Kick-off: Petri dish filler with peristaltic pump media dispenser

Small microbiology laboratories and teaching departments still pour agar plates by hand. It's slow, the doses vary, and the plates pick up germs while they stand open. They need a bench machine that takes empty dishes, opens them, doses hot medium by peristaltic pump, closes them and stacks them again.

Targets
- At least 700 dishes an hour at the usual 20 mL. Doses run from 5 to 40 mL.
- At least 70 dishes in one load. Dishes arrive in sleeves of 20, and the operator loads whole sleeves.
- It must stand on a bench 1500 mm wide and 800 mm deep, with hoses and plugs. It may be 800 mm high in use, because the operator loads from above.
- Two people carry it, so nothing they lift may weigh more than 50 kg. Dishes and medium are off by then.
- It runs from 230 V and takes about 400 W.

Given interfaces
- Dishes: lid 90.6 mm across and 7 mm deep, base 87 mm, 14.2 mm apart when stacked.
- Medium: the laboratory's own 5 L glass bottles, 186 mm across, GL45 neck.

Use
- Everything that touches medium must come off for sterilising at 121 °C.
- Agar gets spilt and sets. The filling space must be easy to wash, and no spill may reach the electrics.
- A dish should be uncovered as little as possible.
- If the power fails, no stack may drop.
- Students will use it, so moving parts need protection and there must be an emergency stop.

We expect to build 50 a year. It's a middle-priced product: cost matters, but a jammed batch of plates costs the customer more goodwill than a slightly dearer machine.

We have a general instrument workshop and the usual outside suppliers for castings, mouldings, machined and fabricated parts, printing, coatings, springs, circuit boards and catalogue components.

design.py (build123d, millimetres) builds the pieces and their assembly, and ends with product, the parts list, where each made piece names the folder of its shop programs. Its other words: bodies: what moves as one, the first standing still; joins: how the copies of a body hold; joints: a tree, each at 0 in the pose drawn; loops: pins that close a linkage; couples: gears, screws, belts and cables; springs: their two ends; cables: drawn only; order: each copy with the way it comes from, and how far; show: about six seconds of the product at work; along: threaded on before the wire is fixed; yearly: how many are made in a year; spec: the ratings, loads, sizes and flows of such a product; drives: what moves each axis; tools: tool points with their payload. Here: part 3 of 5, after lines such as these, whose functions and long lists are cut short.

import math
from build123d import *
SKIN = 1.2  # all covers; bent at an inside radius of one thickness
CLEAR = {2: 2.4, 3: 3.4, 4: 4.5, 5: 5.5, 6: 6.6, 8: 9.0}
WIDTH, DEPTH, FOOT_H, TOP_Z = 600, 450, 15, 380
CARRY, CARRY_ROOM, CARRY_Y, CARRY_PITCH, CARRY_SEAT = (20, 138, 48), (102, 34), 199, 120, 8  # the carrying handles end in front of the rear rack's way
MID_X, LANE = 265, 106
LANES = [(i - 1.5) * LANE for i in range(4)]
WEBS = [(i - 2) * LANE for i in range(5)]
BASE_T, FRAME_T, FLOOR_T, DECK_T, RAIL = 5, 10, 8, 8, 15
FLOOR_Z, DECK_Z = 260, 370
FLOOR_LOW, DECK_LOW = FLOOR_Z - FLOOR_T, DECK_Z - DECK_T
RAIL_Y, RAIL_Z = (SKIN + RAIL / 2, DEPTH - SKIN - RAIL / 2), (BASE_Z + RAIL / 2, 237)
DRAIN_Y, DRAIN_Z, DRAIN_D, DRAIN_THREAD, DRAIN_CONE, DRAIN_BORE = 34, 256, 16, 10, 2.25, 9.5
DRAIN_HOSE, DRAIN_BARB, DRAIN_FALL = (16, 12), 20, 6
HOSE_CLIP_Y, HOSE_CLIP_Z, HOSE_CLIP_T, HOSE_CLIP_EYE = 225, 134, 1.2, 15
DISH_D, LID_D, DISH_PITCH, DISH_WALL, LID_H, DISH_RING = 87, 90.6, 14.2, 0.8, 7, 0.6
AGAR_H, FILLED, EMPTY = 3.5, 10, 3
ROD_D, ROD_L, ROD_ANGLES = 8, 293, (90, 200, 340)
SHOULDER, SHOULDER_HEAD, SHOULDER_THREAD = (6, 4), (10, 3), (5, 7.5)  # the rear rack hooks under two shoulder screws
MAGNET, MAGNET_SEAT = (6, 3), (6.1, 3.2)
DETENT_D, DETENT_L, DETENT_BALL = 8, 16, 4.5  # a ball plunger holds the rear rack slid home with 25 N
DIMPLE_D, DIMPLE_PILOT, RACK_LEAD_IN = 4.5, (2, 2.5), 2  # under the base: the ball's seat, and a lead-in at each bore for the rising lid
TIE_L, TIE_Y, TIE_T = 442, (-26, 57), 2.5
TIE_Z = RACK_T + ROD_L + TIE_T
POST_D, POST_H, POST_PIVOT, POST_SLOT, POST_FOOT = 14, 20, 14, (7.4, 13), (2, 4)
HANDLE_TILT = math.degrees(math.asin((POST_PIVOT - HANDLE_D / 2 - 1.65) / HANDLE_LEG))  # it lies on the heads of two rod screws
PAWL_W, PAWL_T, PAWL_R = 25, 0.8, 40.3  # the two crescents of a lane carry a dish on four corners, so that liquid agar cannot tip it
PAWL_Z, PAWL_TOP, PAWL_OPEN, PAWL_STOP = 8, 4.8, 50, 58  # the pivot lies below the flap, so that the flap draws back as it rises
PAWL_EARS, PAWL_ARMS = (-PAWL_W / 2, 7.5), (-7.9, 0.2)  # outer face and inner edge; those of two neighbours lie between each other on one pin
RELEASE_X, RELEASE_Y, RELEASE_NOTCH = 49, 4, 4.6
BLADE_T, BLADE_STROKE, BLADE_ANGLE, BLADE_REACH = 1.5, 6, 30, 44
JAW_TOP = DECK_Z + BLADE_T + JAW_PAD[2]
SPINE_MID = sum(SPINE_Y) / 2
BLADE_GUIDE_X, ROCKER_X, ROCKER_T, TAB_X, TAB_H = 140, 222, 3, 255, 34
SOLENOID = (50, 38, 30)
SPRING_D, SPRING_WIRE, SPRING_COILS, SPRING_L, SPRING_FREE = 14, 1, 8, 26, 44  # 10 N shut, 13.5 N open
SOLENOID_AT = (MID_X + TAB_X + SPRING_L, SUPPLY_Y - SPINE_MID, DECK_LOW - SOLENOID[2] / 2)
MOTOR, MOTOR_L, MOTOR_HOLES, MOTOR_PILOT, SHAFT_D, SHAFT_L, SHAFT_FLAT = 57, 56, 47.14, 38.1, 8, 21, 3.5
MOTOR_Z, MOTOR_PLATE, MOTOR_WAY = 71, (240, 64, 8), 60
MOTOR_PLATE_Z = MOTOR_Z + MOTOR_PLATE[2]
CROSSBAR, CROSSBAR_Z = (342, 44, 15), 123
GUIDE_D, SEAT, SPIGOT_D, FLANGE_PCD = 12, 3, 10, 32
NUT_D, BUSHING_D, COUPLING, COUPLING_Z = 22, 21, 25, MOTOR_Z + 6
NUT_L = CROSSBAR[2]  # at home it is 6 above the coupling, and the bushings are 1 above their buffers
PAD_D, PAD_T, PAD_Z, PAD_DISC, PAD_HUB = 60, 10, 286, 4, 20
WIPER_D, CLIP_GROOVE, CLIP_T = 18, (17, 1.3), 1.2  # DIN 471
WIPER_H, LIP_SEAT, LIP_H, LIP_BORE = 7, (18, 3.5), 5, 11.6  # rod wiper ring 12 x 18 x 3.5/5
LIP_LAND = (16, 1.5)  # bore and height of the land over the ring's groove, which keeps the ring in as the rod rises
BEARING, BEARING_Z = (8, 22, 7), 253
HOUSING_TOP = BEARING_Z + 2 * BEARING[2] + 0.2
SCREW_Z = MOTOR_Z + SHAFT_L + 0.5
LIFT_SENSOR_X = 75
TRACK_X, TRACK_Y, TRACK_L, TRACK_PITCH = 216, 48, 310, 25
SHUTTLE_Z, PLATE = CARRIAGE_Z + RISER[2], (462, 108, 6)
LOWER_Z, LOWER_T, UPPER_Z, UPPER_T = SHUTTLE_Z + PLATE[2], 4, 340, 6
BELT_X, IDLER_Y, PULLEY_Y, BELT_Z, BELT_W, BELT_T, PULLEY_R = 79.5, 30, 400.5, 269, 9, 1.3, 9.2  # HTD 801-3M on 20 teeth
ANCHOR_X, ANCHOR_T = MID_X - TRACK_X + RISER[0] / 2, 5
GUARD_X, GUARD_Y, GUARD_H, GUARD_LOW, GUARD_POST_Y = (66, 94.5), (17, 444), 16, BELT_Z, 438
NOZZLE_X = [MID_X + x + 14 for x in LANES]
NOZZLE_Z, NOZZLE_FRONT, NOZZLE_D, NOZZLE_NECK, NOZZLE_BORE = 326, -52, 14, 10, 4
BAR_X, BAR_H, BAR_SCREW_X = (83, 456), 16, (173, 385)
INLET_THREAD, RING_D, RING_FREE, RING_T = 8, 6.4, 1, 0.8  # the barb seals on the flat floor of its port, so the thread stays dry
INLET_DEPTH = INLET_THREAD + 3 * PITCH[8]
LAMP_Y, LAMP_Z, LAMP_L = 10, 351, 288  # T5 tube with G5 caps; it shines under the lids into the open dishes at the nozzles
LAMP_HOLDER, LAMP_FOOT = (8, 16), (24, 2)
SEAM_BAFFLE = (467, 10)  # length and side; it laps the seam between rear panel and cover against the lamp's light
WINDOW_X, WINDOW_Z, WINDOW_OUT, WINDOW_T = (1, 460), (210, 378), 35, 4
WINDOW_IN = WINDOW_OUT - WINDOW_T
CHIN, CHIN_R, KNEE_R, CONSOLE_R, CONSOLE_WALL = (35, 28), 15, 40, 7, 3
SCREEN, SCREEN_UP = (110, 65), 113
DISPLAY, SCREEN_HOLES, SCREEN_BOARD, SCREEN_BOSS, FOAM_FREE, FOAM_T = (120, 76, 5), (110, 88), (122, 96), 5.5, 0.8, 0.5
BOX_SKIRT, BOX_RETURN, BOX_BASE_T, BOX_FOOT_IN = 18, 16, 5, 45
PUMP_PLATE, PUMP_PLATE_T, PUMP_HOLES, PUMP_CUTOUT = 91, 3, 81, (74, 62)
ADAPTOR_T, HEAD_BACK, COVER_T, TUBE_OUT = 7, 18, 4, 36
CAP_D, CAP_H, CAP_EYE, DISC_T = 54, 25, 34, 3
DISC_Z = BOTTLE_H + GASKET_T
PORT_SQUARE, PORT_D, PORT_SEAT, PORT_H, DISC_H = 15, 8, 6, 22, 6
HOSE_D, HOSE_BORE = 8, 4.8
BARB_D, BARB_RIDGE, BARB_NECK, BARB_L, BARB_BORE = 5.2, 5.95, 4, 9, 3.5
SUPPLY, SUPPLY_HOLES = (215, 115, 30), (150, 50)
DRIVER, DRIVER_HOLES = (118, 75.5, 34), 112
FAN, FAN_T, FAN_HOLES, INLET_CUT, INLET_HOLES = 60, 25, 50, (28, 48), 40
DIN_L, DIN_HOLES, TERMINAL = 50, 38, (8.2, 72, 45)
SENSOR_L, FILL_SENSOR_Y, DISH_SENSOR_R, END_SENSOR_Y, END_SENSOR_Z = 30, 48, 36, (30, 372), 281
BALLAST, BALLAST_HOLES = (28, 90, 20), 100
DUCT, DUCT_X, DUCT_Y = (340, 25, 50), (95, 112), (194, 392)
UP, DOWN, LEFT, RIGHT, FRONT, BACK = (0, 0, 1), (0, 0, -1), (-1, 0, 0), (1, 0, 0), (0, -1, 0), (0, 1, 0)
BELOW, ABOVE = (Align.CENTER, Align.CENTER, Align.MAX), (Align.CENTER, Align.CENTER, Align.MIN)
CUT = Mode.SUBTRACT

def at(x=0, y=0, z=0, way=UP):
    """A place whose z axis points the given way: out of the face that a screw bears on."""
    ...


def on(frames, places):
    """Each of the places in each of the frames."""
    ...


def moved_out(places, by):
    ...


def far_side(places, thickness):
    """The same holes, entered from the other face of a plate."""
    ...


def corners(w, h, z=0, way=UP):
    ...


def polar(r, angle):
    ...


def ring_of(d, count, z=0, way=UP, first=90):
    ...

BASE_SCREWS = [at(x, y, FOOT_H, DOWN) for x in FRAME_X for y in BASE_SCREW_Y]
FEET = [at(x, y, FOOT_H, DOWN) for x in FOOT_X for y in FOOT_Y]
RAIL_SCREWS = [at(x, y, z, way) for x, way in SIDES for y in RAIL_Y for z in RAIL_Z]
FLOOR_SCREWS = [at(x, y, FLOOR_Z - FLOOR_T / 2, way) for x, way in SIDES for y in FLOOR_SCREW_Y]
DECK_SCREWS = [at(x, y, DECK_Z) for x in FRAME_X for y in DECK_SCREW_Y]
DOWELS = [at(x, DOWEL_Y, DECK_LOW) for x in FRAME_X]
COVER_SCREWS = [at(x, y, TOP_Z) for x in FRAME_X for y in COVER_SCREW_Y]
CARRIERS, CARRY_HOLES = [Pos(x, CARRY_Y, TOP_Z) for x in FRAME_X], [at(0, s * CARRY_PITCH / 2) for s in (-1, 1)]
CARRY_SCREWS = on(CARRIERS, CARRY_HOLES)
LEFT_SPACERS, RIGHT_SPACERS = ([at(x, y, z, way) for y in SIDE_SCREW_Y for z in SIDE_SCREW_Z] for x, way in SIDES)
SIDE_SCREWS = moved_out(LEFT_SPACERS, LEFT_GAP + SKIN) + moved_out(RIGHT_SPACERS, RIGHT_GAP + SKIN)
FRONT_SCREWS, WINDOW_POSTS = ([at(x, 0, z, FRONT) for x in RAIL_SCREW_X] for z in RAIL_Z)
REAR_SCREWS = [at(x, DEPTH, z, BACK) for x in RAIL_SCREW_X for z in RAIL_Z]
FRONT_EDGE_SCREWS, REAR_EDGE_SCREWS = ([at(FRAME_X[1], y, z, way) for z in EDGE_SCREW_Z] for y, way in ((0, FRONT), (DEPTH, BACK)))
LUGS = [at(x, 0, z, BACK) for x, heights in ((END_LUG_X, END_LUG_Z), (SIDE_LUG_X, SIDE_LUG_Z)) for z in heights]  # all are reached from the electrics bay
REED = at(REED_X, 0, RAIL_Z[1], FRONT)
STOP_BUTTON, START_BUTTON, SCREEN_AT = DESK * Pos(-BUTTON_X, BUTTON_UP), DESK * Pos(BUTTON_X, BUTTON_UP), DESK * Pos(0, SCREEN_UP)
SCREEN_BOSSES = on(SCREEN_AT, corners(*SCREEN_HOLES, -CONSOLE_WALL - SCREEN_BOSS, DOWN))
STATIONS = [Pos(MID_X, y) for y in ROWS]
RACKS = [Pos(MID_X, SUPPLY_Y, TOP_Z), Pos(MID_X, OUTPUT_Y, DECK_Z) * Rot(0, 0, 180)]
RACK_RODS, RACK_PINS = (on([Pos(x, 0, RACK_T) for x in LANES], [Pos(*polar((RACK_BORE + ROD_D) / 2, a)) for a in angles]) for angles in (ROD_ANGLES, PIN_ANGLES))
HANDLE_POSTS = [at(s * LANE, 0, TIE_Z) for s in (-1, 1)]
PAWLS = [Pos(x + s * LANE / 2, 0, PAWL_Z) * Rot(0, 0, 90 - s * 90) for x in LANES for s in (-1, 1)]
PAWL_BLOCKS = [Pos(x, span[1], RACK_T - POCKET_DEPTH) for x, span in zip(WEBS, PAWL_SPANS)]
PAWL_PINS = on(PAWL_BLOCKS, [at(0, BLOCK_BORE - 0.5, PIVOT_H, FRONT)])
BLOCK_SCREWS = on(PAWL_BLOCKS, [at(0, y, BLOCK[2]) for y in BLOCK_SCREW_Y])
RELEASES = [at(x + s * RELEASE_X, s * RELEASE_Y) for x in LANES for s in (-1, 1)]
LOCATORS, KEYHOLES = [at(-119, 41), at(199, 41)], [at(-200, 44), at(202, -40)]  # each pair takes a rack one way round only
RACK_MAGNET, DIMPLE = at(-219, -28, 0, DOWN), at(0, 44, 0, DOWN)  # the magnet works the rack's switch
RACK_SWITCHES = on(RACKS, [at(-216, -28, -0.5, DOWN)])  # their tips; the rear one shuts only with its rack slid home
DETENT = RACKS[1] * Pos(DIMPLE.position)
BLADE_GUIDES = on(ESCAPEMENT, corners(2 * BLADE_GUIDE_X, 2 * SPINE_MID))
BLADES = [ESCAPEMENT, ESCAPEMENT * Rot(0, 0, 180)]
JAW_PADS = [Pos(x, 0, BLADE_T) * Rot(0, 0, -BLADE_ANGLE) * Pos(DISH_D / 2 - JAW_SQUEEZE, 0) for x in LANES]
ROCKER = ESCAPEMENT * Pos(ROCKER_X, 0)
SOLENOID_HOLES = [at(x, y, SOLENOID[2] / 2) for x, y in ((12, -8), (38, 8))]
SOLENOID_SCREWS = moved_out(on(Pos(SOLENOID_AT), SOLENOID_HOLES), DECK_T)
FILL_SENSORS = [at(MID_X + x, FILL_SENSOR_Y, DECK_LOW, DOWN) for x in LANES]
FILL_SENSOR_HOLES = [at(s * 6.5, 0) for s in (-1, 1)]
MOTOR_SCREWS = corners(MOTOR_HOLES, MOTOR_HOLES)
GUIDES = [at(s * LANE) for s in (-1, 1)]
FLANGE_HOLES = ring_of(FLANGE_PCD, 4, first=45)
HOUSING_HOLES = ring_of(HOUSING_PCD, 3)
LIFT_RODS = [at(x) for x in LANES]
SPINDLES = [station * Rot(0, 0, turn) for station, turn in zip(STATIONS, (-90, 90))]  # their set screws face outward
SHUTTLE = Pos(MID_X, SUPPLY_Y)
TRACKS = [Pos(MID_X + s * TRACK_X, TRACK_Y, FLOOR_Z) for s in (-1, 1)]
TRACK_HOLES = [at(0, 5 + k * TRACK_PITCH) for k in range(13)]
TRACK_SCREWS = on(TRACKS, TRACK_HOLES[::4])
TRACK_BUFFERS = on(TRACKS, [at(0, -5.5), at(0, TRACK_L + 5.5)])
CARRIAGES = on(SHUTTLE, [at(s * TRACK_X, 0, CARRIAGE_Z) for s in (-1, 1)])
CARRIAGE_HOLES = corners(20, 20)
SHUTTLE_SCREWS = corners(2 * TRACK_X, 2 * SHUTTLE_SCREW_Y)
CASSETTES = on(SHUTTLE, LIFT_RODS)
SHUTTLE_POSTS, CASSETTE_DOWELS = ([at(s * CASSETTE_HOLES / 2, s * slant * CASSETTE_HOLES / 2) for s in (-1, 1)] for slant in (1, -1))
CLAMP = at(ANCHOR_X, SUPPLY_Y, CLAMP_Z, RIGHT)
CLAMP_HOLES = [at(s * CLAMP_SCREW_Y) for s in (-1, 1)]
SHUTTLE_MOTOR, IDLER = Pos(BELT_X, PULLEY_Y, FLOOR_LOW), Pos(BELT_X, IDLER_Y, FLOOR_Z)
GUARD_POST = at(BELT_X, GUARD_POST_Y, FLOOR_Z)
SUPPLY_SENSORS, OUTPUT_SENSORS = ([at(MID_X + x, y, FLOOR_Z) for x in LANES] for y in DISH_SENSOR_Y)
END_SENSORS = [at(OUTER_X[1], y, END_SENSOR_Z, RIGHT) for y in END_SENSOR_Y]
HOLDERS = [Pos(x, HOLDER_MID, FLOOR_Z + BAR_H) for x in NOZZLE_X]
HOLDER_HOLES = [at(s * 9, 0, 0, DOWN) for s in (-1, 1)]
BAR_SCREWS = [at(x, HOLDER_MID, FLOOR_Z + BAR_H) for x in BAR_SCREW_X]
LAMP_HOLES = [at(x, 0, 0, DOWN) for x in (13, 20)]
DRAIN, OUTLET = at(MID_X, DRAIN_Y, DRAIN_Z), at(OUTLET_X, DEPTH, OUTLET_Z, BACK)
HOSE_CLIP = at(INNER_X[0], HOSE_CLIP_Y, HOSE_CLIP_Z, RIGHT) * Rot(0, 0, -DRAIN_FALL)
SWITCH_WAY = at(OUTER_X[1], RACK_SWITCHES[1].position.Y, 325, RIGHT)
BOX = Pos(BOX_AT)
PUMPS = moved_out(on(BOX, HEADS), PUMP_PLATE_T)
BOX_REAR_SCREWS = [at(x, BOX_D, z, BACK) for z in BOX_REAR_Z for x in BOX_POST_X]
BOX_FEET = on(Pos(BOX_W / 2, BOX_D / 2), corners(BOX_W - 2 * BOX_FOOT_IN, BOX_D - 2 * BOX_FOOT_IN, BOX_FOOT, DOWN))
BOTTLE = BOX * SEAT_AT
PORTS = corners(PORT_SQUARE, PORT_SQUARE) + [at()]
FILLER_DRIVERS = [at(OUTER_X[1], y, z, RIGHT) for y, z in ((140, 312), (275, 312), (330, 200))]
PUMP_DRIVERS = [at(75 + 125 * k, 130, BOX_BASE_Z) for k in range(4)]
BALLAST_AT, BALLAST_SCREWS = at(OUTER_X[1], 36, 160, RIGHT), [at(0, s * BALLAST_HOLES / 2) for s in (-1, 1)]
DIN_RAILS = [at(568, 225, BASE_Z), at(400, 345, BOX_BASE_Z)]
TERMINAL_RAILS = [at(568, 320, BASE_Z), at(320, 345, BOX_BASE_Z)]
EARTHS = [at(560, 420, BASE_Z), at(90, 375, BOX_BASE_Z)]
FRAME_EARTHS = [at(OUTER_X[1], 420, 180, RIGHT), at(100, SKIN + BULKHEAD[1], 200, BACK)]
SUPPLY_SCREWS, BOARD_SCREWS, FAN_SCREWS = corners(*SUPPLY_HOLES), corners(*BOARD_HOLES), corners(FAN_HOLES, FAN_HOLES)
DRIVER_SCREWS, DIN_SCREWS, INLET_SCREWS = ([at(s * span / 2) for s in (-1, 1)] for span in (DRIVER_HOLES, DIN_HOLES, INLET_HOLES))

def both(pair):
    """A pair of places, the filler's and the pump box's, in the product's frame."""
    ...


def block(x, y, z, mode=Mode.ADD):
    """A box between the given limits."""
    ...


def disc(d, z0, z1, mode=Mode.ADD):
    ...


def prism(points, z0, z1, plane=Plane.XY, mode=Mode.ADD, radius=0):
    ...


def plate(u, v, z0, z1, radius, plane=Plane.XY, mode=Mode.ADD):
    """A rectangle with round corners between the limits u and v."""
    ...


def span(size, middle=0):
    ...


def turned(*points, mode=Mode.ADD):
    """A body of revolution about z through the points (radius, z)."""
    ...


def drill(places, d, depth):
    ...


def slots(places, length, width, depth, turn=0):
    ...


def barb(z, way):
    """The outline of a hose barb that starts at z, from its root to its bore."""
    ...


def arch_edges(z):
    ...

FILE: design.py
def make_bottle_cap():
    top = DISC_Z + DISC_H
    with BuildPart() as p:
        turned((22.5, top - CAP_H), (CAP_D / 2, top - CAP_H), (CAP_D / 2, top - CAP_H + 2), (CAP_D / 2 - 0.7, top - CAP_H + 3), (CAP_D / 2 - 0.7, top - 1.5),
               (CAP_D / 2 - 2, top), (CAP_EYE / 2, top), (CAP_EYE / 2, DISC_Z + DISC_T), (22.5, DISC_Z + DISC_T))
        drill(ring_of(CAP_D, 24, top), 3, CAP_H - 3)
    return p.part


def make_ring(outer, inner, height):
    with BuildPart() as p:
        disc(outer, *sorted((0, height)))
        disc(inner, *sorted((0, height)), CUT)
    return p.part


def make_barb_joiner():
    with BuildPart() as p:
        turned(*reversed(barb(-1, -1)), (4, -1), (4, 1), *barb(1, 1))
    return p.part


def make_barb_fitting():
    nose, thread = RING_T - INLET_DEPTH, 1 - INLET_THREAD
    with BuildPart() as p:
        turned((BARB_BORE / 2, nose), (RING_D / 2, nose), (RING_D / 2, thread), (4, thread), (4, 6), *barb(6, 1))
        with BuildSketch():
            RegularPolygon(6.5, 6, major_radius=False)
            Circle(4, mode=CUT)
        extrude(amount=6)
    return p.part


def make_vent_filter():
    with BuildPart() as p:
        turned(*reversed(barb(0, -1)), (4, 0), (13, 2), (13, 6), (4, 8), (3, 14), (BARB_BORE / 2, 14))
    return p.part


def curve(points, first, last):
    """Two tangent arcs from each point to the next."""
    points = [Vector(q) for q in points]
    chords = [b - a for a, b in zip(points, points[1:])]
    ways = [Vector(first), *((a.normalized() * b.length + b.normalized() * a.length).normalized() for a, b in zip(chords, chords[1:])), Vector(last)]
    edges = []
    for a, b, u, v in zip(points, points[1:], ways, ways[1:]):
        chord, both_ways = b - a, u + v
        arm = chord.dot(chord) / (chord.dot(both_ways) + math.sqrt(chord.dot(both_ways) ** 2 + 2 * (1 - u.dot(v)) * chord.dot(chord)))
        middle = (a + u * arm + b - v * arm) / 2
        edges.append(Edge.make_tangent_arc(a, u, middle))
        edges.append(Edge.make_tangent_arc(middle, edges[-1] % 1, b))
    return edges


def run_to(start, out, through, end, into):
    """A smooth run that leaves start along out and reaches end along into, with a straight piece for each barb."""
    start, out, end, into = Vector(start), Vector(out), Vector(end), Vector(into)
    a, b = start + out * BARB_L, end - into * BARB_L
    return [Edge.make_line(start, a), *curve([a, *through, b], out, into), Edge.make_line(b, end)]


def make_hose(edges, sizes=(HOSE_D, HOSE_BORE)):
    """The outer and the inner wall, swept along the way and closed at both ends."""
    start, end = Plane(edges[0] @ 0, z_dir=edges[0] % 0), Plane(edges[-1] @ 1, z_dir=edges[-1] % 1)
    outer, inner = (Shell.sweep(Wire.make_circle(d / 2, start), Wire(edges)) for d in sizes)
    rim = lambda wall, plane: Wire([e for e in wall.edges() if all(abs(plane.to_local_coords(e @ u).Z) < 0.01 and (e @ u - plane.origin).length < sizes[0] for u in (0, 0.5))])
    with BuildPart() as p:
        add(Solid(Shell([*outer.faces(), *inner.faces(), *(Face(rim(outer, plane), [rim(inner, plane)]) for plane in (start, end))])), clean=False)
    return p.part


# Each pump tube's joiners, as (x, y, angle) in its head's frame, and each hose's way between its ends
JOINERS = [((-90, 21, -30), (64, -19, -42)), ((-64, -34, 62), (68, -26, -52)), ((-66, -22, 42), (79, -24, -36)), ((-55, -29, 72), (80, -39, -47))]
SUCTION_PORTS, DELIVERY_NOZZLES = (2, 0, 1, 3), (3, 2, 1, 0)
SUCTION_WAYS = [
    [(-357, 232, 648), (-383, 216, 643), (-410, 205, 612), (-455, 165, 530), (-528, 105, 419), (-601, 38, 327), (-632, -15, 265), (-638, -35, 188), (-623, -43, 142)],
    [(-374, 239, 648), (-396, 232, 645), (-417, 224, 620), (-464, 185, 536), (-536, 140, 422), (-609, 90, 320), (-645, 50, 254), (-657, 10, 152), (-658, -35, 72), (-637, -62, 40), (-601, -76, 28),
     (-555, -84, 48), (-513, -80, 107), (-487, -60, 150)],
    [(-374, 259, 648), (-397, 260, 644), (-422, 252, 616), (-468, 215, 528), (-540, 175, 416), (-612, 130, 314), (-652, 90, 235), (-675, 40, 147), (-674, -10, 85), (-650, -42, 37), (-593, -52, 15),
     (-522, -52, 8), (-462, -50, 15), (-413, -46, 40)],
    [(-356, 267, 651), (-387, 277, 650), (-425, 270, 607), (-472, 240, 516), (-544, 200, 406), (-615, 160, 303), (-658, 110, 213), (-691, 40, 124), (-712, -30, 57), (-701, -72, 22), (-646, -98, 8),
     (-556, -112, 6), (-457, -92, 5), (-361, -48, 7), (-295, -30, 13), (-257, -22, 38), (-251, -20, 80), (-267, -32, 135)]]
DELIVERY_WAYS = [
    [(-403, -62, 48), (-356, -78, 26), (-295, -86, 16), (-181, -88, 14), (-78, -92, 14), (24, -102, 18), (122, -125, 48), (226, -135, 106), (324, -130, 182), (389, -126, 249), (428, -114, 302)],
    [(-312, -76, 146), (-270, -82, 83), (-216, -74, 32), (-160, -68, 12), (-90, -67, 6), (-18, -69, 5), (112, -84, 5), (190, -98, 5), (245, -109, 6), (304, -124, 22), (344, -150, 75), (356, -160, 154), (348, -150, 242), (338, -116, 303)],
    [(-185, -45, 39), (-117, -43, 14), (-60, -41, 6), (10, -40, 5), (127, -48, 5), (180, -57, 5), (232, -72, 9), (278, -94, 36), (296, -108, 108), (282, -112, 189), (250, -112, 278)],
    [(-86, -45, 128), (-39, -50, 69), (24, -62, 37), (84, -82, 60), (120, -100, 126), (131, -112, 210), (128, -106, 293)]]
DIP_WAYS = [[(-12, -12, 240), (-19, -20, 154), (-10, -26, 80), (-10, -26, 8)], [(-6, 12, 240), (-2, 20, 154), (14, 26, 80), (14, 26, 8)],
            [(10, -11, 240), (15, -16, 154), (20, -20, 80), (20, -20, 8)], [(14, 11, 240), (27, 14, 160), (54, 14, 80), (54, 14, 8)]]
VENT_WAY, VENT_AT = [(-8, 0, 378), (-22, 0, 386)], at(-44, 0, 384, LEFT)
DRAIN_WAY = [(247, 34, 189), (200, 34, 173), (115, 37, 159), (62, 62, 151)]
PORT_TOP = DISC_Z + DISC_H + PORT_H


def joiner(k, side):
    """The place of a joiner in its head's frame; z points with the flow."""
    x, y, angle = JOINERS[k][side]
    return Plane((x, y, TUBE_OUT), x_dir=UP, z_dir=(*polar(1, angle), 0))


def pump_tube_way(k):
    inlet, outlet, arch = joiner(k, 0), joiner(k, 1), arch_edges(TUBE_OUT)
    a, b = inlet.origin + inlet.z_dir * (1 + BARB_L), outlet.origin - outlet.z_dir * (1 + BARB_L)
    return [Edge.make_line(inlet.origin + inlet.z_dir, a), *curve([a, arch[0] @ 0], inlet.z_dir, arch[0] % 0), *arch,
            *curve([arch[-1] @ 1, b], arch[-1] % 1, outlet.z_dir), Edge.make_line(b, outlet.origin - outlet.z_dir)]


def suction_way(k):
    end = Plane(PUMPS[k] * joiner(k, 0).location)
    return run_to((BOTTLE * PORTS[SUCTION_PORTS[k]] * Pos(0, 0, PORT_TOP)).position, UP, SUCTION_WAYS[k], end.origin - end.z_dir, end.z_dir)


def delivery_way(k):
    start = Plane(PUMPS[k] * joiner(k, 1).location)
    return run_to(start.origin + start.z_dir, start.z_dir, DELIVERY_WAYS[k], (NOZZLE_X[DELIVERY_NOZZLES[k]], NOZZLE_FRONT - 6, NOZZLE_Z), BACK)


def dip_way(k):
    *through, foot, end = DIP_WAYS[k]
    edges = run_to(PORTS[k].position + Vector(0, 0, DISC_Z - 1), DOWN, through, Vector(foot) + Vector(0, 0, -BARB_L), DOWN)
    return [*edges[:-1], Edge.make_line(foot, end)]


def drain_barb(z, way):
    """The outline of a barb for the drain hose that starts at z, from its root to its bore."""
    r, ridge, tip = DRAIN_HOSE[1] / 2, z + way * DRAIN_BARB / 2, z + way * DRAIN_BARB
    return [(r + 0.2, z), (r + 0.2, ridge), (r + 0.7, ridge), (r + 0.7, ridge + way), (r - 0.3, tip), (DRAIN_BORE / 2, tip)]


def make_drain_fitting():
    """Its head is bedded in sealant, just below the floor of the well."""
    r, cone = DRAIN_D / 2, DRAIN_CONE + 0.25
    with BuildPart() as p:
        turned((DRAIN_BORE / 2, -3), (r - 0.5, -0.4), (r + cone - 0.4, -0.4), (r, -cone), (r, -DRAIN_THREAD), *drain_barb(-DRAIN_THREAD, -1))
    return p.part


def make_drain_outlet():
    """Takes the hose to the laboratory's waste can."""
    r = DRAIN_D / 2
    with BuildPart() as p:
        turned(*reversed(drain_barb(-DRAIN_THREAD, -1)), (r, -DRAIN_THREAD), (r, 0), (r + 3, 0), (r + 3, 4), *drain_barb(4, 1))
    return p.part


def make_hose_clip():
    """z = 0 bears on the frame."""
    r, t = DRAIN_HOSE[0] / 2, HOSE_CLIP_T
    with BuildPart() as p:
        with BuildSketch(Plane.YZ):
            Rectangle(HOSE_CLIP_EYE + 5, 2 * t, align=Align.MIN)
            with Locations((0, r + t)):
                Circle(r + t)
                Circle(r, mode=CUT)
        extrude(amount=6, both=True)
        drill([at(0, HOSE_CLIP_EYE, 2 * t)], CLEAR[4], 2 * t)
    return p.part


def drain_way():
    """It falls all the way: in front of the supply lift, along the left frame plate, and to the rear panel."""
    stop = -DRAIN_THREAD - 1
    start, a, d, end = ((place * Pos(0, 0, z)).position for place, z in ((DRAIN, stop), (DRAIN, stop - DRAIN_BARB), (OUTLET, stop - DRAIN_BARB), (OUTLET, stop)))
    b, c = ((HOSE_CLIP * Pos(s * 100, 0, DRAIN_HOSE[0] / 2 + HOSE_CLIP_T)).position for s in (-1, 1))
    along = (c - b).normalized()
    return [Edge.make_line(start, a), *curve([a, *DRAIN_WAY, b], DOWN, along), Edge.make_line(b, c), *curve([c, d], along, BACK), Edge.make_line(d, end)]


def make_dish():
    r, inner, rim = DISH_D / 2, DISH_D / 2 - DISH_WALL, DISH_PITCH - DISH_WALL
    with BuildPart() as p:
        turned((0, 0), (35, 0), (35, -DISH_RING), (36, -DISH_RING), (36, 0), (r, 0), (r, rim - DISH_RING), (inner, rim - DISH_RING), (inner, DISH_WALL), (0, DISH_WALL))
    return p.part


def make_dish_lid():
    top = DISH_PITCH - DISH_RING
    with BuildPart() as p:
        disc(LID_D, top - LID_H, top)
        disc(LID_D - 2 * DISH_WALL, top - LID_H, top - DISH_WALL, CUT)
    return p.part


def make_agar():
    with BuildPart() as p:
        disc(DISH_D - 2 * DISH_WALL, DISH_WALL, DISH_WALL + AGAR_H)
    return p.part


# ---------------------------------------------------------------- bought: drives and guides


def shaft(z0, z1, flat_from, mode=Mode.ADD):
    """A motor shaft with its flat toward +x."""
    disc(SHAFT_D, z0, flat_from, mode)
    with BuildSketch(Plane.XY.offset(flat_from)) as section:
        Circle(SHAFT_D / 2)
        with Locations((SHAFT_FLAT, 0)):
            Rectangle(SHAFT_D, SHAFT_D, align=(Align.MIN, Align.CENTER), mode=CUT)
    extrude(section.sketch, z1 - flat_from, dir=UP, mode=mode)


def make_motor():
    """NEMA 23 face at z = 0."""
    with BuildPart() as p:
        plate(span(MOTOR), span(MOTOR), -MOTOR_L, 0, 4)
        with Locations(*corners(MOTOR, MOTOR, -8)):
            Cylinder(10, MOTOR_L, align=BELOW, mode=CUT)
        disc(MOTOR_PILOT, 0, 1.6)
        disc(SHAFT_D + 0.1, 6 - MOTOR_L, 1.6, CUT)
        drill(MOTOR_SCREWS, 4, 8)
    return p.part


def make_motor_shaft():
    with BuildPart() as p:
        shaft(6.1 - MOTOR_L, SHAFT_L, 6)
    return p.part


def make_coupling():
    with BuildPart() as p:
        disc(COUPLING, 0, COUPLING)
        disc(SHAFT_D, 0, COUPLING, CUT)
        drill([at(COUPLING / 2, 0, z, RIGHT) for z in (6, 19)], 4, COUPLING / 2)
    return p.part


def make_lead_screw():
    start = COUPLING_Z + COUPLING + 0.5
    with BuildPart() as p:
        shaft(SCREW_Z, start, SCREW_Z + 1)
        disc(GUIDE_D, start, BEARING_Z)
        disc(BEARING[0], BEARING_Z, BEARING_Z + 2 * BEARING[2] + 11)
    return p.part


def make_lead_nut():
    with BuildPart() as p:
        disc(NUT_D, -NUT_L, 0)
        disc(42, 0, 5)
        disc(GUIDE_D + 0.1, -NUT_L, 5, CUT)
        drill(moved_out(FLANGE_HOLES, 5), CLEAR[4], 5)
    return p.part


def make_ball_bushing():
    """LMK12."""
    with BuildPart() as p:
        disc(BUSHING_D, -24, 0)
        plate(span(32), span(32), 0, 6, 3)
        disc(GUIDE_D + 0.05, -24, 6, CUT)
        drill(moved_out(FLANGE_HOLES, 6), CLEAR[4], 6)
        drill(moved_out(FLANGE_HOLES, 6), 7.5, 4.1)
    return p.part


def make_guide_shaft():
    low, high, r = MOTOR_PLATE_Z - SEAT, FLOOR_LOW + SEAT, GUIDE_D / 2
    with BuildPart() as p:
        turned((0, low), (r - 0.5, low), (r, low + 0.5), (r, high - 0.5), (r - 0.5, high), (0, high))
        drill([at(0, 0, low, DOWN), at(0, 0, high)], 6, 14)
    return p.part


def make_wiper_lip():
    """Drawn free."""
    r, seat = LIP_SEAT[0] / 2, LIP_SEAT[1]
    with BuildPart() as p:
        turned((GUIDE_D / 2 + 0.5, 0), (r, 0), (r, seat), (GUIDE_D / 2 + 1.5, seat), (GUIDE_D / 2 + 0.6, LIP_H), (LIP_BORE / 2, LIP_H), (GUIDE_D / 2 + 0.5, seat - 1))
    return p.part


def make_track():
    """MGN12 rail."""
    with BuildPart() as p:
        block(span(12), (0, TRACK_L), (0, 8))
        for s in (-1, 1):
            block(span(2, s * 6), (0, TRACK_L), (4.5, 6.5), CUT)
        drill(moved_out(TRACK_HOLES, 8), 3.5, 8)
        drill(moved_out(TRACK_HOLES, 8), 6, 4.5)
    return p.part


def make_carriage():
    """MGN12H block; z = 0 is its top."""
    with BuildPart() as p:
        block(span(27), span(45.4), (-10, 0))
        block(span(12.1), span(45.4), (-10, -4.95), CUT)
        for s in (-1, 1):
            block(span(1, s * 5.55), span(45.4), (-8.45, -6.55))
        drill(CARRIAGE_HOLES, 3, 4)
    return p.part


def toothed_wheel():
    disc(2 * PULLEY_R, -5, 5)
    drill(ring_of(2 * PULLEY_R - 0.4, 20, 5), 1.9, 10)
    for z in (-6, 5):
        disc(25, z, z + 1)


def make_pulley():
    with BuildPart() as p:
        toothed_wheel()
        disc(20, -13, -6)
        disc(SHAFT_D, -13, 6, CUT)
        drill([at(10, 0, -9.5, RIGHT)], 4, 10)
    return p.part


def make_idler():
    with BuildPart() as p:
        toothed_wheel()
        disc(10.1, -6, 6, CUT)
    return p.part


def make_idler_hub():
    low = BELT_Z - FLOOR_Z - 6.1
    with BuildPart() as p:
        turned((2.55, 0), (7, 0), (7, low), (5, low), (5, low + 12.2), (7, low + 12.2), (7, low + 13.1), (2.55, low + 13.1))
    return p.part


def make_belt():
    with BuildPart() as p:
        with BuildSketch():
            SlotCenterToCenter(PULLEY_Y - IDLER_Y, 2 * (PULLEY_R + BELT_T), rotation=90)
            SlotCenterToCenter(PULLEY_Y - IDLER_Y, 2 * PULLEY_R, rotation=90, mode=CUT)
        extrude(amount=BELT_W / 2, both=True)
    return p.part


def make_solenoid():
    with BuildPart() as p:
        block((0, SOLENOID[0]), span(SOLENOID[1]), span(SOLENOID[2]))
        drill([at(0, 0, 0, LEFT)], 10.1, 40)
        drill(SOLENOID_HOLES, 3, 5)
    return p.part


def make_plunger():
    with BuildPart() as p:
        disc(10, 0, SPRING_L + 40 - BLADE_STROKE - 0.5)
        drill([at(0, 0, 0, DOWN)], 4, 10)
    return p.part


def make_foot(d, height, size, length):
    """Rubber on a steel stud; z = 0 bears on the plate."""
    with BuildPart() as p:
        turned((0, -length), (size / 2, -length), (size / 2, 0), (d / 2, 0), (d / 2, 0.7 * height), (0.42 * d, height), (0, height))
    return p.part


# ---------------------------------------------------------------- bought: electrics


def make_power_supply():
    length, width, h = SUPPLY
    with BuildPart() as p:
        block(span(length), span(width), (0, h))
        block((length / 2 - 14, length / 2), span(width - 4), (16, h), CUT)
        drill(far_side(SUPPLY_SCREWS, 0), 4, 7)
    return p.part


def make_driver():
    length, width, h = DRIVER
    with BuildPart() as p:
        block(span(length), span(width), (0, 3))
        block(span(length - 16), span(width), (3, h))
        block(span(length - 16), (-width / 2, 12 - width / 2), (20, h), CUT)
        slots([at(s * (DRIVER_HOLES / 2 + 2), 0, 3) for s in (-1, 1)], 9, CLEAR[4], 3)
    return p.part


def make_din_rail():
    """TS 35 x 7.5."""
    half = [(17.5, 7.5), (12.5, 7.5), (12.5, 1)]
    under = [(13.5, 0), (13.5, 6.5), (17.5, 6.5)]
    with BuildPart() as p:
        prism(under + half + [(-y, z) for y, z in reversed(under + half)], *span(DIN_L), Plane.YZ)
        drill(moved_out(DIN_SCREWS, 1), CLEAR[4], 1)
    return p.part


def make_relay(width, length, height):
    with BuildPart() as p:
        block(span(width), span(length), (4, height))
        block(span(width), span(35), (6.5, 7.5), CUT)
        block(span(width), span(33.8), (4, 6.5), CUT)
    return p.part


def make_inlet():
    """IEC C14 with fuse drawer and switch."""
    with BuildPart() as p:
        plate(span(48), span(56), 0, 3, 5)
        plate(span(INLET_CUT[0] - 0.6), span(INLET_CUT[1] - 0.6), -30, 0, 1.5)
        prism([(-12, 4), (12, 4), (12, 15), (7, 20), (-7, 20), (-12, 15)], -14, 3, mode=CUT)
        with Locations((-7, 10, -14), (7, 10, -14), (0, 14, -14)):
            Box(2, 4, 13, align=ABOVE)
        block(span(18), (-21, -9), (3, 6))
        drill(moved_out(INLET_SCREWS, 3), CLEAR[3], 3)
    return p.part


def make_fan():
    with BuildPart() as p:
        plate(span(FAN), span(FAN), -FAN_T, 0, 4)
        disc(FAN - 3, -FAN_T, 0, CUT)
        disc(26, -FAN_T, -2)
        block(span(FAN), span(3), (-FAN_T, 2 - FAN_T))
        with Locations(*[Rot(0, 0, k * 360 / 7) * Pos(19, 0, -12) * Rot(40, 0, 0) for k in range(7)]):
            Box(15, 14, 1)
        drill(FAN_SCREWS, CLEAR[4], FAN_T)
    return p.part


def make_link_socket():
    """GX16, with its plug in it."""
    with BuildPart() as p:
        turned((0, -14), (8, -14), (8, 0), (9.5, 0), (9.5, 16), (7.5, 17), (7.5, 34), (4.5, 38), (0, 38))
    return p.part


def make_barrel_sensor(out, length=SENSOR_L):
    """M8 barrel; out is its length above the face that its lock nut bears on."""
    with BuildPart() as p:
        disc(8, out - length, out)
    return p.part


def make_fill_sensor():
    with BuildPart() as p:
        plate(span(19), span(12), 0, 3.5, 1)
        drill(moved_out(FILL_SENSOR_HOLES, 3.5), CLEAR[2], 3.5)
    return p.part


def make_lamp_holder():
    """Hangs below z = 0; the tube's pins slide in from the front."""
    (t, width), (length, foot), axis = LAMP_HOLDER, LAMP_FOOT, LAMP_Z - DECK_LOW
    with BuildPart() as p:
        block((0, t), span(width), (axis - width / 2, 0))
        block((0, length), span(width), (-foot, 0))
        block((0, 6), span(7.2), span(2.4, axis), CUT)
        block((0, 6), span(width), span(1.8, axis), CUT)
        drill(moved_out(LAMP_HOLES, foot), CLEAR[3], foot)
    return p.part


def make_ballast():
    width, length, h = BALLAST
    with BuildPart() as p:
        block(span(width), span(length), (0, h))
        plate(span(width), span(BALLAST_HOLES + 10), 0, 2, 4)
        drill(moved_out(BALLAST_SCREWS, 2), CLEAR[4], 2)
    return p.part

def make_uv_tube():
    with BuildPart() as p:
        disc(16, -LAMP_L / 2, LAMP_L / 2)
        with Locations((-2.4, 0), (2.4, 0)):
            Cylinder(1.2, LAMP_L + 13.6)
    return p.part


def make_seam_baffle():
    """Hangs under the deck's rear edge, between the frame plates."""
    length, side = SEAM_BAFFLE
    with BuildPart() as p:
        block(span(length), (-side, 0), (-side, 0))
    return p.part


def make_touch_screen():
    """z = 0 is the console's face."""
    back = -CONSOLE_WALL - SCREEN_BOSS
    with BuildPart() as p:
        block(span(DISPLAY[0]), span(DISPLAY[1]), (back, back + DISPLAY[2]))
        plate(span(SCREEN_BOARD[0]), span(SCREEN_BOARD[1]), back - 1.6, back, 3)
        block(span(100), span(60), (back - 10, back - 1.6))
        drill(corners(*SCREEN_HOLES, back), CLEAR[3], 1.6)
    return p.part


def make_screen_gasket():
    """Drawn at its free thickness."""
    with BuildPart() as p:
        block(span(DISPLAY[0]), span(DISPLAY[1]), (0, FOAM_FREE))
        block(span(SCREEN[0] + 1), span(SCREEN[1] + 1), (0, FOAM_FREE), CUT)
    return p.part


def make_stop_button():
    """For a hole of 22; z = 0 bears on the legend plate."""
    with BuildPart() as p:
        turned((0, -16), (11, -16), (11, 0), (14, 0), (14, 8), (10, 9), (10, 16), (15, 17), (15, 26), (13, 29), (7, 31), (0, 31.5))
    return p.part


def make_stop_contacts():
    with BuildPart() as p:
        disc(30, -14, 0)
        block(span(30), span(36), (-42, -14))
        disc(22, -14, 0, CUT)
    return p.part


def make_start_button():
    """For a hole of 16."""
    with BuildPart() as p:
        turned((0, -28), (8, -28), (8, 0), (9.5, 0), (9.5, 1), (8.5, 2), (6.5, 2), (6.5, 1.5), (6, 1.5), (6, 2.5), (0, 2.5))
    return p.part


def make_earth_lug():
    with BuildPart() as p:
        disc(9, 0, 1)
        block((0, 14), span(4), (0, 1))
        block((8, 14), span(4), (1, 4))
        disc(4.3, 0, 1, CUT)
    return p.part


def make_duct(length, width, height):
    """Hangs below z = 0."""
    with BuildPart() as p:
        block((0, length), span(width), (-height, 0))
        block((0, length), span(width - 2), (1 - height, -1), CUT)
        for x in LANES:  # of its many slots, only those that the lanes' leads enter by
            block(span(12, MID_X + x - DUCT_X[0]), span(width), (1 - height, -1), CUT)
    return p.part


def make_edge_strip(w, h, t):
    """A U section pushed on the rim of a cut-out, in a wall from z = -t to 0."""
    with BuildPart() as p:
        plate(span(w + 6), span(h + 6), -t - 1, 1, 15)
        plate(span(w + 6), span(h + 6), -t, 0, 15, mode=CUT)
        plate(span(w), span(h), -t, 0, 12)
        plate(span(w - 2), span(h - 2), -t - 1, 1, 11, mode=CUT)
    return p.part


def make_gland():
    with BuildPart() as p:
        turned((0, -8), (6, -8), (6, 5.5), (8.35, 5.5), (8.35, 16), (6, 22), (0, 22))
        hexagon(15, 0, 3.5)
        disc(4, -8, 22, CUT)
    return p.part


# ---------------------------------------------------------------- bought: fasteners

CAP_HEAD = {2: (3.8, 1.5), 3: (5.5, 2.5), 4: (7, 3), 5: (8.5, 4), 6: (10, 5)}  # head, key


def hexagon(across, z0, z1, mode=Mode.ADD):
    with BuildSketch(Plane.XY.offset(z0)) as section:
        RegularPolygon(across / 2, 6, major_radius=False)
    extrude(section.sketch, z1 - z0, mode=mode)


def shank(size, length):
    return [(0, -length), (0.39 * size, -length), (size / 2, 0.11 * size - length)]


def make_cap_screw(size, length):
    head, key = CAP_HEAD[size]
    with BuildPart() as p:
        turned(*shank(size, length), (size / 2, 0), (head / 2, 0), (head / 2, 0.9 * size), (0.45 * head, size), (0, size))
        hexagon(key, 0.45 * size, size, CUT)
    return p.part


def make_flange_screw(size, length):
    """The teeth under its flange bite through the anodising; they are left off."""
    head, key = CAP_HEAD[size]
    with BuildPart() as p:
        turned(*shank(size, length), (size / 2, 0), (1.1 * size, 0), (1.1 * size, 0.2 * size), (head / 2, 0.3 * size), (head / 2, 0.9 * size), (0.45 * head, size), (0, size))
        hexagon(key, 0.45 * size, size, CUT)
    return p.part


def make_shoulder_screw():
    (size, length), (d, neck), (head, h) = SHOULDER_THREAD, SHOULDER, SHOULDER_HEAD
    with BuildPart() as p:
        turned(*shank(size, length), (size / 2, 0), (d / 2, 0), (d / 2, neck), (head / 2 - 0.3, neck), (head / 2, neck + 0.3), (head / 2, neck + h - 0.3), (head / 2 - 0.3, neck + h), (0, neck + h))
        hexagon(3, neck + 1, neck + h, CUT)
    return p.part


def make_button_screw(size, length):
    with BuildPart() as p:
        turned(*shank(size, length), (size / 2, 0), (0.95 * size, 0), (0.95 * size, 0.08 * size), (0.86 * size, 0.22 * size), (0.39 * size, 0.55 * size), (0, 0.55 * size))
        hexagon(0.62 * size, 0.22 * size, 0.55 * size, CUT)
    return p.part


def make_flat_screw(size, length):
    with BuildPart() as p:
        turned(*shank(size, length), (size / 2, -0.62 * size), (1.12 * size, 0), (0, 0))
        hexagon(0.62 * size, -0.44 * size, 0, CUT)
    return p.part


def make_set_screw(size, length):
    with BuildPart() as p:
        turned(*shank(size, length), (size / 2, 0), (0, 0))
        hexagon(size / 2, -2.3, 0, CUT)
    return p.part


def make_thumb_screw(size, length, height):
    with BuildPart() as p:
        turned(*shank(size, length), (size / 2, 0), (2 * size, 0), (2 * size, height), (0, height))
    return p.part


def make_nut(size, across, height):
    with BuildPart() as p:
        hexagon(across, 0, height)
        disc(size, 0, height, CUT)
    return p.part


def make_lock_nut(size, across, height, top):
    with BuildPart() as p:
        hexagon(across, 0, height)
        turned((0, height), (0.47 * across, height), (0.4 * across, top), (0, top))
        disc(size, 0, top, CUT)
    return p.part


def make_circlip():
    with BuildPart() as p:
        with BuildSketch():
            with Locations((0, -0.5)):
                Circle(10.4)
            with Locations((-2.4, 10), (2.4, 10)):
                Circle(2)
                Circle(1, mode=CUT)
            Circle(CLIP_GROOVE[0] / 2, mode=CUT)
            Rectangle(1.4, 26, align=(Align.CENTER, Align.MIN), mode=CUT)
        extrude(amount=CLIP_T)
    return p.part


def make_dowel(d, length):
    r, end = d / 2, d / 10
    with BuildPart() as p:
        turned((0, 0), (r - end, 0), (r, end), (r, length - end), (r - end, length), (0, length))
    return p.part


def make_spacer(size, across, length):
    """A hexagon spacer with a stud below and a thread on top."""
    with BuildPart() as p:
        hexagon(across, 0, length)
        disc(size, -2 * size, 0)
        drill([at(0, 0, length)], size, 2 * size + 1)
    return p.part


def make_detent_body():
    """z = 0 is the deck's top; the spring in it is left out."""
    with BuildPart() as p:
        turned(*shank(DETENT_D, DETENT_L), (DETENT_D / 2, -1.2), (DETENT_D / 2 - 1, -0.2), (0, -0.2))
        drill([at()], DETENT_BALL + 0.02, DETENT_BALL + 2)
        block(span(1.2), span(DETENT_D), (-DETENT_L, 1.5 - DETENT_L), CUT)
    return p.part


def make_detent_ball():
    with BuildPart() as p:
        Sphere(DETENT_BALL / 2)
    return p.part


def make_magnet():
    with BuildPart() as p:
        disc(MAGNET[0], 0, MAGNET[1])
    return p.part


# ---------------------------------------------------------------- copies


def both_rows(places, z=0):
    return on(moved_out(STATIONS, z), places)


PAWL_POSES = on(on(RACKS[0], PAWLS), [Rot(0, PAWL_OPEN, 0)]) + on(RACKS[1], PAWLS)
HANDLES = on(RACKS, [Pos(0, 0, TIE_Z + POST_PIVOT) * Rot(-HANDLE_TILT, 0, 0)])
MOTORS = moved_out(PUMPS, -PUMP_PLATE_T) + moved_out(SPINDLES, MOTOR_Z) + [SHUTTLE_MOTOR]
LID_RIM = DISH_PITCH - DISH_RING - LID_H
STACK_Z = (JAW_TOP - LID_RIM, DECK_Z + PAWL_Z + PAWL_TOP)
EMPTY_DISHES, FULL_DISHES = (on([station * Pos(0, 0, z + k * DISH_PITCH) for k in range(count)], LIFT_RODS) for station, z, count in zip(STATIONS, STACK_Z, (EMPTY, FILLED)))
BEARINGS = on(STATIONS, [Pos(0, 0, BEARING_Z + k * BEARING[2]) for k in range(2)])
ALL_DRIVERS = FILLER_DRIVERS + on(BOX, PUMP_DRIVERS)
RELEASE_L, COVER_GAP = 35, TOP_Z - DECK_Z
RELEASE_TOP = TOP_Z + PAWL_Z + ((LANE / 2 - RELEASE_X - 1.5) * math.sin(math.radians(PAWL_OPEN)) + PAWL_TOP - PAWL_T) / math.cos(math.radians(PAWL_OPEN)) + 0.28
ALL_RAILS, ALL_EARTHS = ([place for side_by_side in zip(both(a), both(b)) for place in side_by_side] for a, b in ((DIN_RAILS, TERMINAL_RAILS), (EARTHS, FRAME_EARTHS)))
HERE = [Pos(0, 0, 0)]

PLACES = {
    # frame
    "Base plate": HERE, "Left frame": HERE, "Right frame": HERE, "Chamber floor": HERE, "Deck": HERE, "Spill rim": HERE,
    "Cross rail": [Pos(0, y, z) for y in RAIL_Y for z in RAIL_Z],
    "Filler foot": FEET, "Foot nut": far_side(FEET, BASE_T) + far_side(on(BOX, BOX_FEET), BOX_BASE_T),
    "Frame screw": BASE_SCREWS + DECK_SCREWS,
    "Rail screw": RAIL_SCREWS,
    "Floor screw": FLOOR_SCREWS,
    "Deck dowel": moved_out(DOWELS, -8),
    # covers
    "Top cover": HERE, "Front panel": HERE, "Rear panel": HERE, "Console": HERE,
    "Side panel": [Pos(0, 0), Pos(WIDTH - SKIN, 0)],
    "Cover spacer": moved_out(COVER_SCREWS, -COVER_GAP),
    "Cover screw": COVER_SCREWS,
    "Carrying spacer": moved_out(CARRY_SCREWS, -COVER_GAP), "Carrying handle": CARRIERS, "Carrying screw": moved_out(CARRY_SCREWS, CARRY_SEAT),
    "Short spacer": LEFT_SPACERS, "Long spacer": RIGHT_SPACERS,
    "Panel screw": SIDE_SCREWS + FRONT_EDGE_SCREWS + REAR_EDGE_SCREWS + moved_out(LUGS, SKIN) + on(BOX, BOX_REAR_SCREWS),
    "Sill screw": FRONT_SCREWS + REAR_SCREWS,
    "Console insert": LUGS, "Screen insert": SCREEN_BOSSES,
    "Touch screen": [SCREEN_AT], "Screen surround": [SCREEN_AT], "Screen gasket": moved_out([SCREEN_AT], -CONSOLE_WALL - FOAM_T),
    "Screen screw": moved_out(SCREEN_BOSSES, 1.6),
    "Stop legend": [STOP_BUTTON], "Emergency stop button": moved_out([STOP_BUTTON], 1), "Stop contacts": moved_out([STOP_BUTTON], -CONSOLE_WALL),
    "Start button": [START_BUTTON], "Start nut": far_side([START_BUTTON], CONSOLE_WALL),
    "Window pane": HERE,
    "Window cheek": [Pos(WINDOW_X[0], 0), Pos(WINDOW_X[1] - WINDOW_T, 0)],
    "Window ledge": [Pos(0, 0, WINDOW_Z[0]), Pos(0, 0, WINDOW_Z[1] - WINDOW_T)],
    "Window post": WINDOW_POSTS, "Window washer": moved_out(WINDOW_POSTS, WINDOW_OUT), "Window screw": moved_out(WINDOW_POSTS, WINDOW_OUT + 1.5),
    "Window magnet": far_side([REED], -WINDOW_IN),
    "Reed switch": far_side([REED], SKIN + RAIL),
    # racks
    "Rack base": RACKS, "Rack top": moved_out(RACKS, TIE_Z - TIE_T),
    "Rack rod": on(RACKS, RACK_RODS), "Rack pin": on(RACKS, RACK_PINS),
    "Rod screw": moved_out(on(RACKS, RACK_RODS), ROD_L + TIE_T),
    "Handle post": on(RACKS, HANDLE_POSTS), "Handle screw": far_side(on(RACKS, HANDLE_POSTS), TIE_T),
    "Handle pin": on(on(RACKS, HANDLE_POSTS), [at(-6, 0, POST_PIVOT, RIGHT)]),
    "Handle": HANDLES,
    "Pawl": PAWL_POSES, "Pawl block": on(RACKS, PAWL_BLOCKS), "Block screw": on(RACKS, BLOCK_SCREWS),
    "Pawl pin": on(RACKS, PAWL_PINS[1:4]), "End pawl pin": on(RACKS, PAWL_PINS[::4]),
    "Pawl spacer": on(RACKS, [at(x, -PAWL_EARS[1] - 0.1, PAWL_Z, FRONT) for x in WEBS[1:4]]),
    "Release pin": moved_out(on(STATIONS[0], RELEASES), RELEASE_TOP - RELEASE_L),
    "Front rack dowel": moved_out(on(RACKS[0], LOCATORS), -COVER_GAP), "Rear rack dowel": on(RACKS[1], KEYHOLES),
    "Rack magnet": moved_out(on(RACKS, [RACK_MAGNET]), -MAGNET_SEAT[1]),
    "Rack detent": [DETENT], "Detent ball": moved_out([DETENT], DIMPLE_D / 2 - DETENT_BALL / math.sqrt(2)),
    "Rack switch": moved_out(RACK_SWITCHES, SENSOR_L), "Switch gland": [SWITCH_WAY],
    # escapement
    "Front blade": BLADES[:1], "Rear blade": BLADES[1:], "Jaw pad": on(BLADES, JAW_PADS),
    "Blade bush": BLADE_GUIDES, "Blade screw": moved_out(BLADE_GUIDES, BLADE_T + 1.5),
    "Rocker": moved_out([ROCKER], BLADE_T), "Rocker bush": [ROCKER], "Rocker screw": moved_out([ROCKER], BLADE_T + ROCKER_T + 1.5),
    "Rocker pin": on(ROCKER, [at(0, s * SPINE_MID, 0.2) for s in (-1, 1)]),
    "Solenoid": [Pos(SOLENOID_AT)], "Solenoid screw": SOLENOID_SCREWS,
    "Solenoid plunger": [at(MID_X + TAB_X, *SOLENOID_AT[1:], RIGHT)], "Return spring": [at(MID_X + TAB_X, *SOLENOID_AT[1:], RIGHT)],
    "Plunger screw": [at(MID_X + TAB_X - BLADE_T, *SOLENOID_AT[1:], LEFT)],
    "Fill sensor": FILL_SENSORS, "Sensor screw": moved_out(on(FILL_SENSORS, FILL_SENSOR_HOLES), 3.5),
    # motors: the four pumps', the two lifts', the shuttle's
    "Stepper motor": MOTORS, "Motor shaft": MOTORS,
    "Pump motor screw": on(PUMPS, MOTOR_SCREWS),
    "Motor screw": both_rows(MOTOR_SCREWS, MOTOR_PLATE_Z) + moved_out(on(SHUTTLE_MOTOR, MOTOR_SCREWS), FLOOR_T),
    # lifts
    "Motor plate": both_rows([at()], MOTOR_PLATE_Z), "Guide shaft": both_rows(GUIDES),
    "Shaft screw": both_rows(GUIDES, FLOOR_Z) + far_side(both_rows(GUIDES, MOTOR_PLATE_Z), MOTOR_PLATE[2]),
    "Lower buffer": both_rows(GUIDES, MOTOR_PLATE_Z), "Supply buffer": on(STATIONS[0] * Pos(0, 0, FLOOR_LOW), GUIDES), "Output buffer": on(STATIONS[1] * Pos(0, 0, FLOOR_LOW), GUIDES),
    "Coupling": moved_out(SPINDLES, COUPLING_Z),
    "Coupling set screw": on(SPINDLES, [at(SHAFT_FLAT + 8, 0, COUPLING_Z + z, RIGHT) for z in (6, 19)]),
    "Lead screw": SPINDLES, "Lead nut": both_rows([at()], CROSSBAR_Z), "Nut screw": both_rows(FLANGE_HOLES, CROSSBAR_Z + 5),
    "Bearing inner ring": BEARINGS, "Bearing outer ring": BEARINGS, "Lock nut": both_rows([at()], BEARING_Z + 2 * BEARING[2]),
    "Bearing housing": both_rows([at()], FLOOR_Z), "Bearing cap": both_rows([at()], HOUSING_TOP), "Housing screw": both_rows(HOUSING_HOLES, HOUSING_TOP + 3),
    "Crossbar": both_rows([at()], CROSSBAR_Z), "Ball bushing": both_rows(GUIDES, CROSSBAR_Z), "Bushing screw": both_rows(on(GUIDES, FLANGE_HOLES), CROSSBAR_Z + 1.9),
    "Lift rod": both_rows(LIFT_RODS, CROSSBAR_Z), "Lift rod screw": far_side(both_rows(LIFT_RODS, CROSSBAR_Z), CROSSBAR[2]),
    "Lift pad": both_rows(LIFT_RODS, PAD_Z), "Pad screw": both_rows(LIFT_RODS, PAD_Z), "Wiper": both_rows(LIFT_RODS, FLOOR_Z), "Wiper clip": both_rows(LIFT_RODS, FLOOR_LOW - 0.1 - CLIP_T),
    "Wiper lip": both_rows(LIFT_RODS, FLOOR_Z + WIPER_H - LIP_LAND[1] - LIP_SEAT[1]),
    "Lift home sensor": both_rows([at(LIFT_SENSOR_X)], MOTOR_PLATE_Z),
    # shuttle
    "Shuttle rail": TRACKS, "Track screw": moved_out(TRACK_SCREWS, 3.5), "Shuttle buffer": TRACK_BUFFERS,
    "Shuttle carriage": CARRIAGES, "Riser": CARRIAGES, "Riser screw": moved_out(on(CARRIAGES, CARRIAGE_HOLES), 9),
    "Shuttle frame": moved_out([SHUTTLE], SHUTTLE_Z), "Shuttle screw": moved_out(on(SHUTTLE, SHUTTLE_SCREWS), LOWER_Z), "Cassette dowel": moved_out(on(CASSETTES, CASSETTE_DOWELS), SHUTTLE_Z),
    "Lower plate": moved_out(CASSETTES, LOWER_Z), "Upper plate": moved_out(CASSETTES, UPPER_Z), "Shuttle post": moved_out(on(CASSETTES, SHUTTLE_POSTS), LOWER_Z + LOWER_T),
    "Cassette screw": on(CASSETTES, far_side(SHUTTLE_POSTS, -LOWER_Z) + moved_out(SHUTTLE_POSTS, UPPER_Z + UPPER_T)),
    "Belt anchor": [CLAMP], "Belt clamp": moved_out([CLAMP], ANCHOR_T), "Clamp screw": moved_out(on(CLAMP, CLAMP_HOLES), ANCHOR_T + BELT_T + 3),
    "Pulley": [Pos(BELT_X, PULLEY_Y, BELT_Z)], "Pulley set screw": [at(BELT_X + SHAFT_FLAT + 6, PULLEY_Y, BELT_Z - 9.5, RIGHT)],
    "Idler": [Pos(BELT_X, IDLER_Y, BELT_Z)], "Idler hub": [IDLER], "Idler screw": moved_out([IDLER], GUARD_H + SKIN), "Idler nut": far_side([IDLER], FLOOR_T),
    "Belt": [Pos(BELT_X, (IDLER_Y + PULLEY_Y) / 2, BELT_Z)],
    "Belt guard": HERE, "Guard spacer": [GUARD_POST], "Guard screw": moved_out([GUARD_POST], GUARD_H + SKIN),
    "Shuttle home sensor": END_SENSORS, "Dish sensor": SUPPLY_SENSORS + OUTPUT_SENSORS,
    "Sensor nut": END_SENSORS + SUPPLY_SENSORS + both_rows([at(LIFT_SENSOR_X)], MOTOR_PLATE_Z) + far_side([REED], SKIN + RAIL) + [at(q.position.X, q.position.Y, DECK_LOW, DOWN) for q in RACK_SWITCHES] + OUTPUT_SENSORS,
    # nozzles, tray, drain, lamp
    "Nozzle bar": HERE, "Bar screw": BAR_SCREWS, "Nozzle holder": HOLDERS, "Holder screw": moved_out(on(HOLDERS, HOLDER_HOLES), BAR_H),
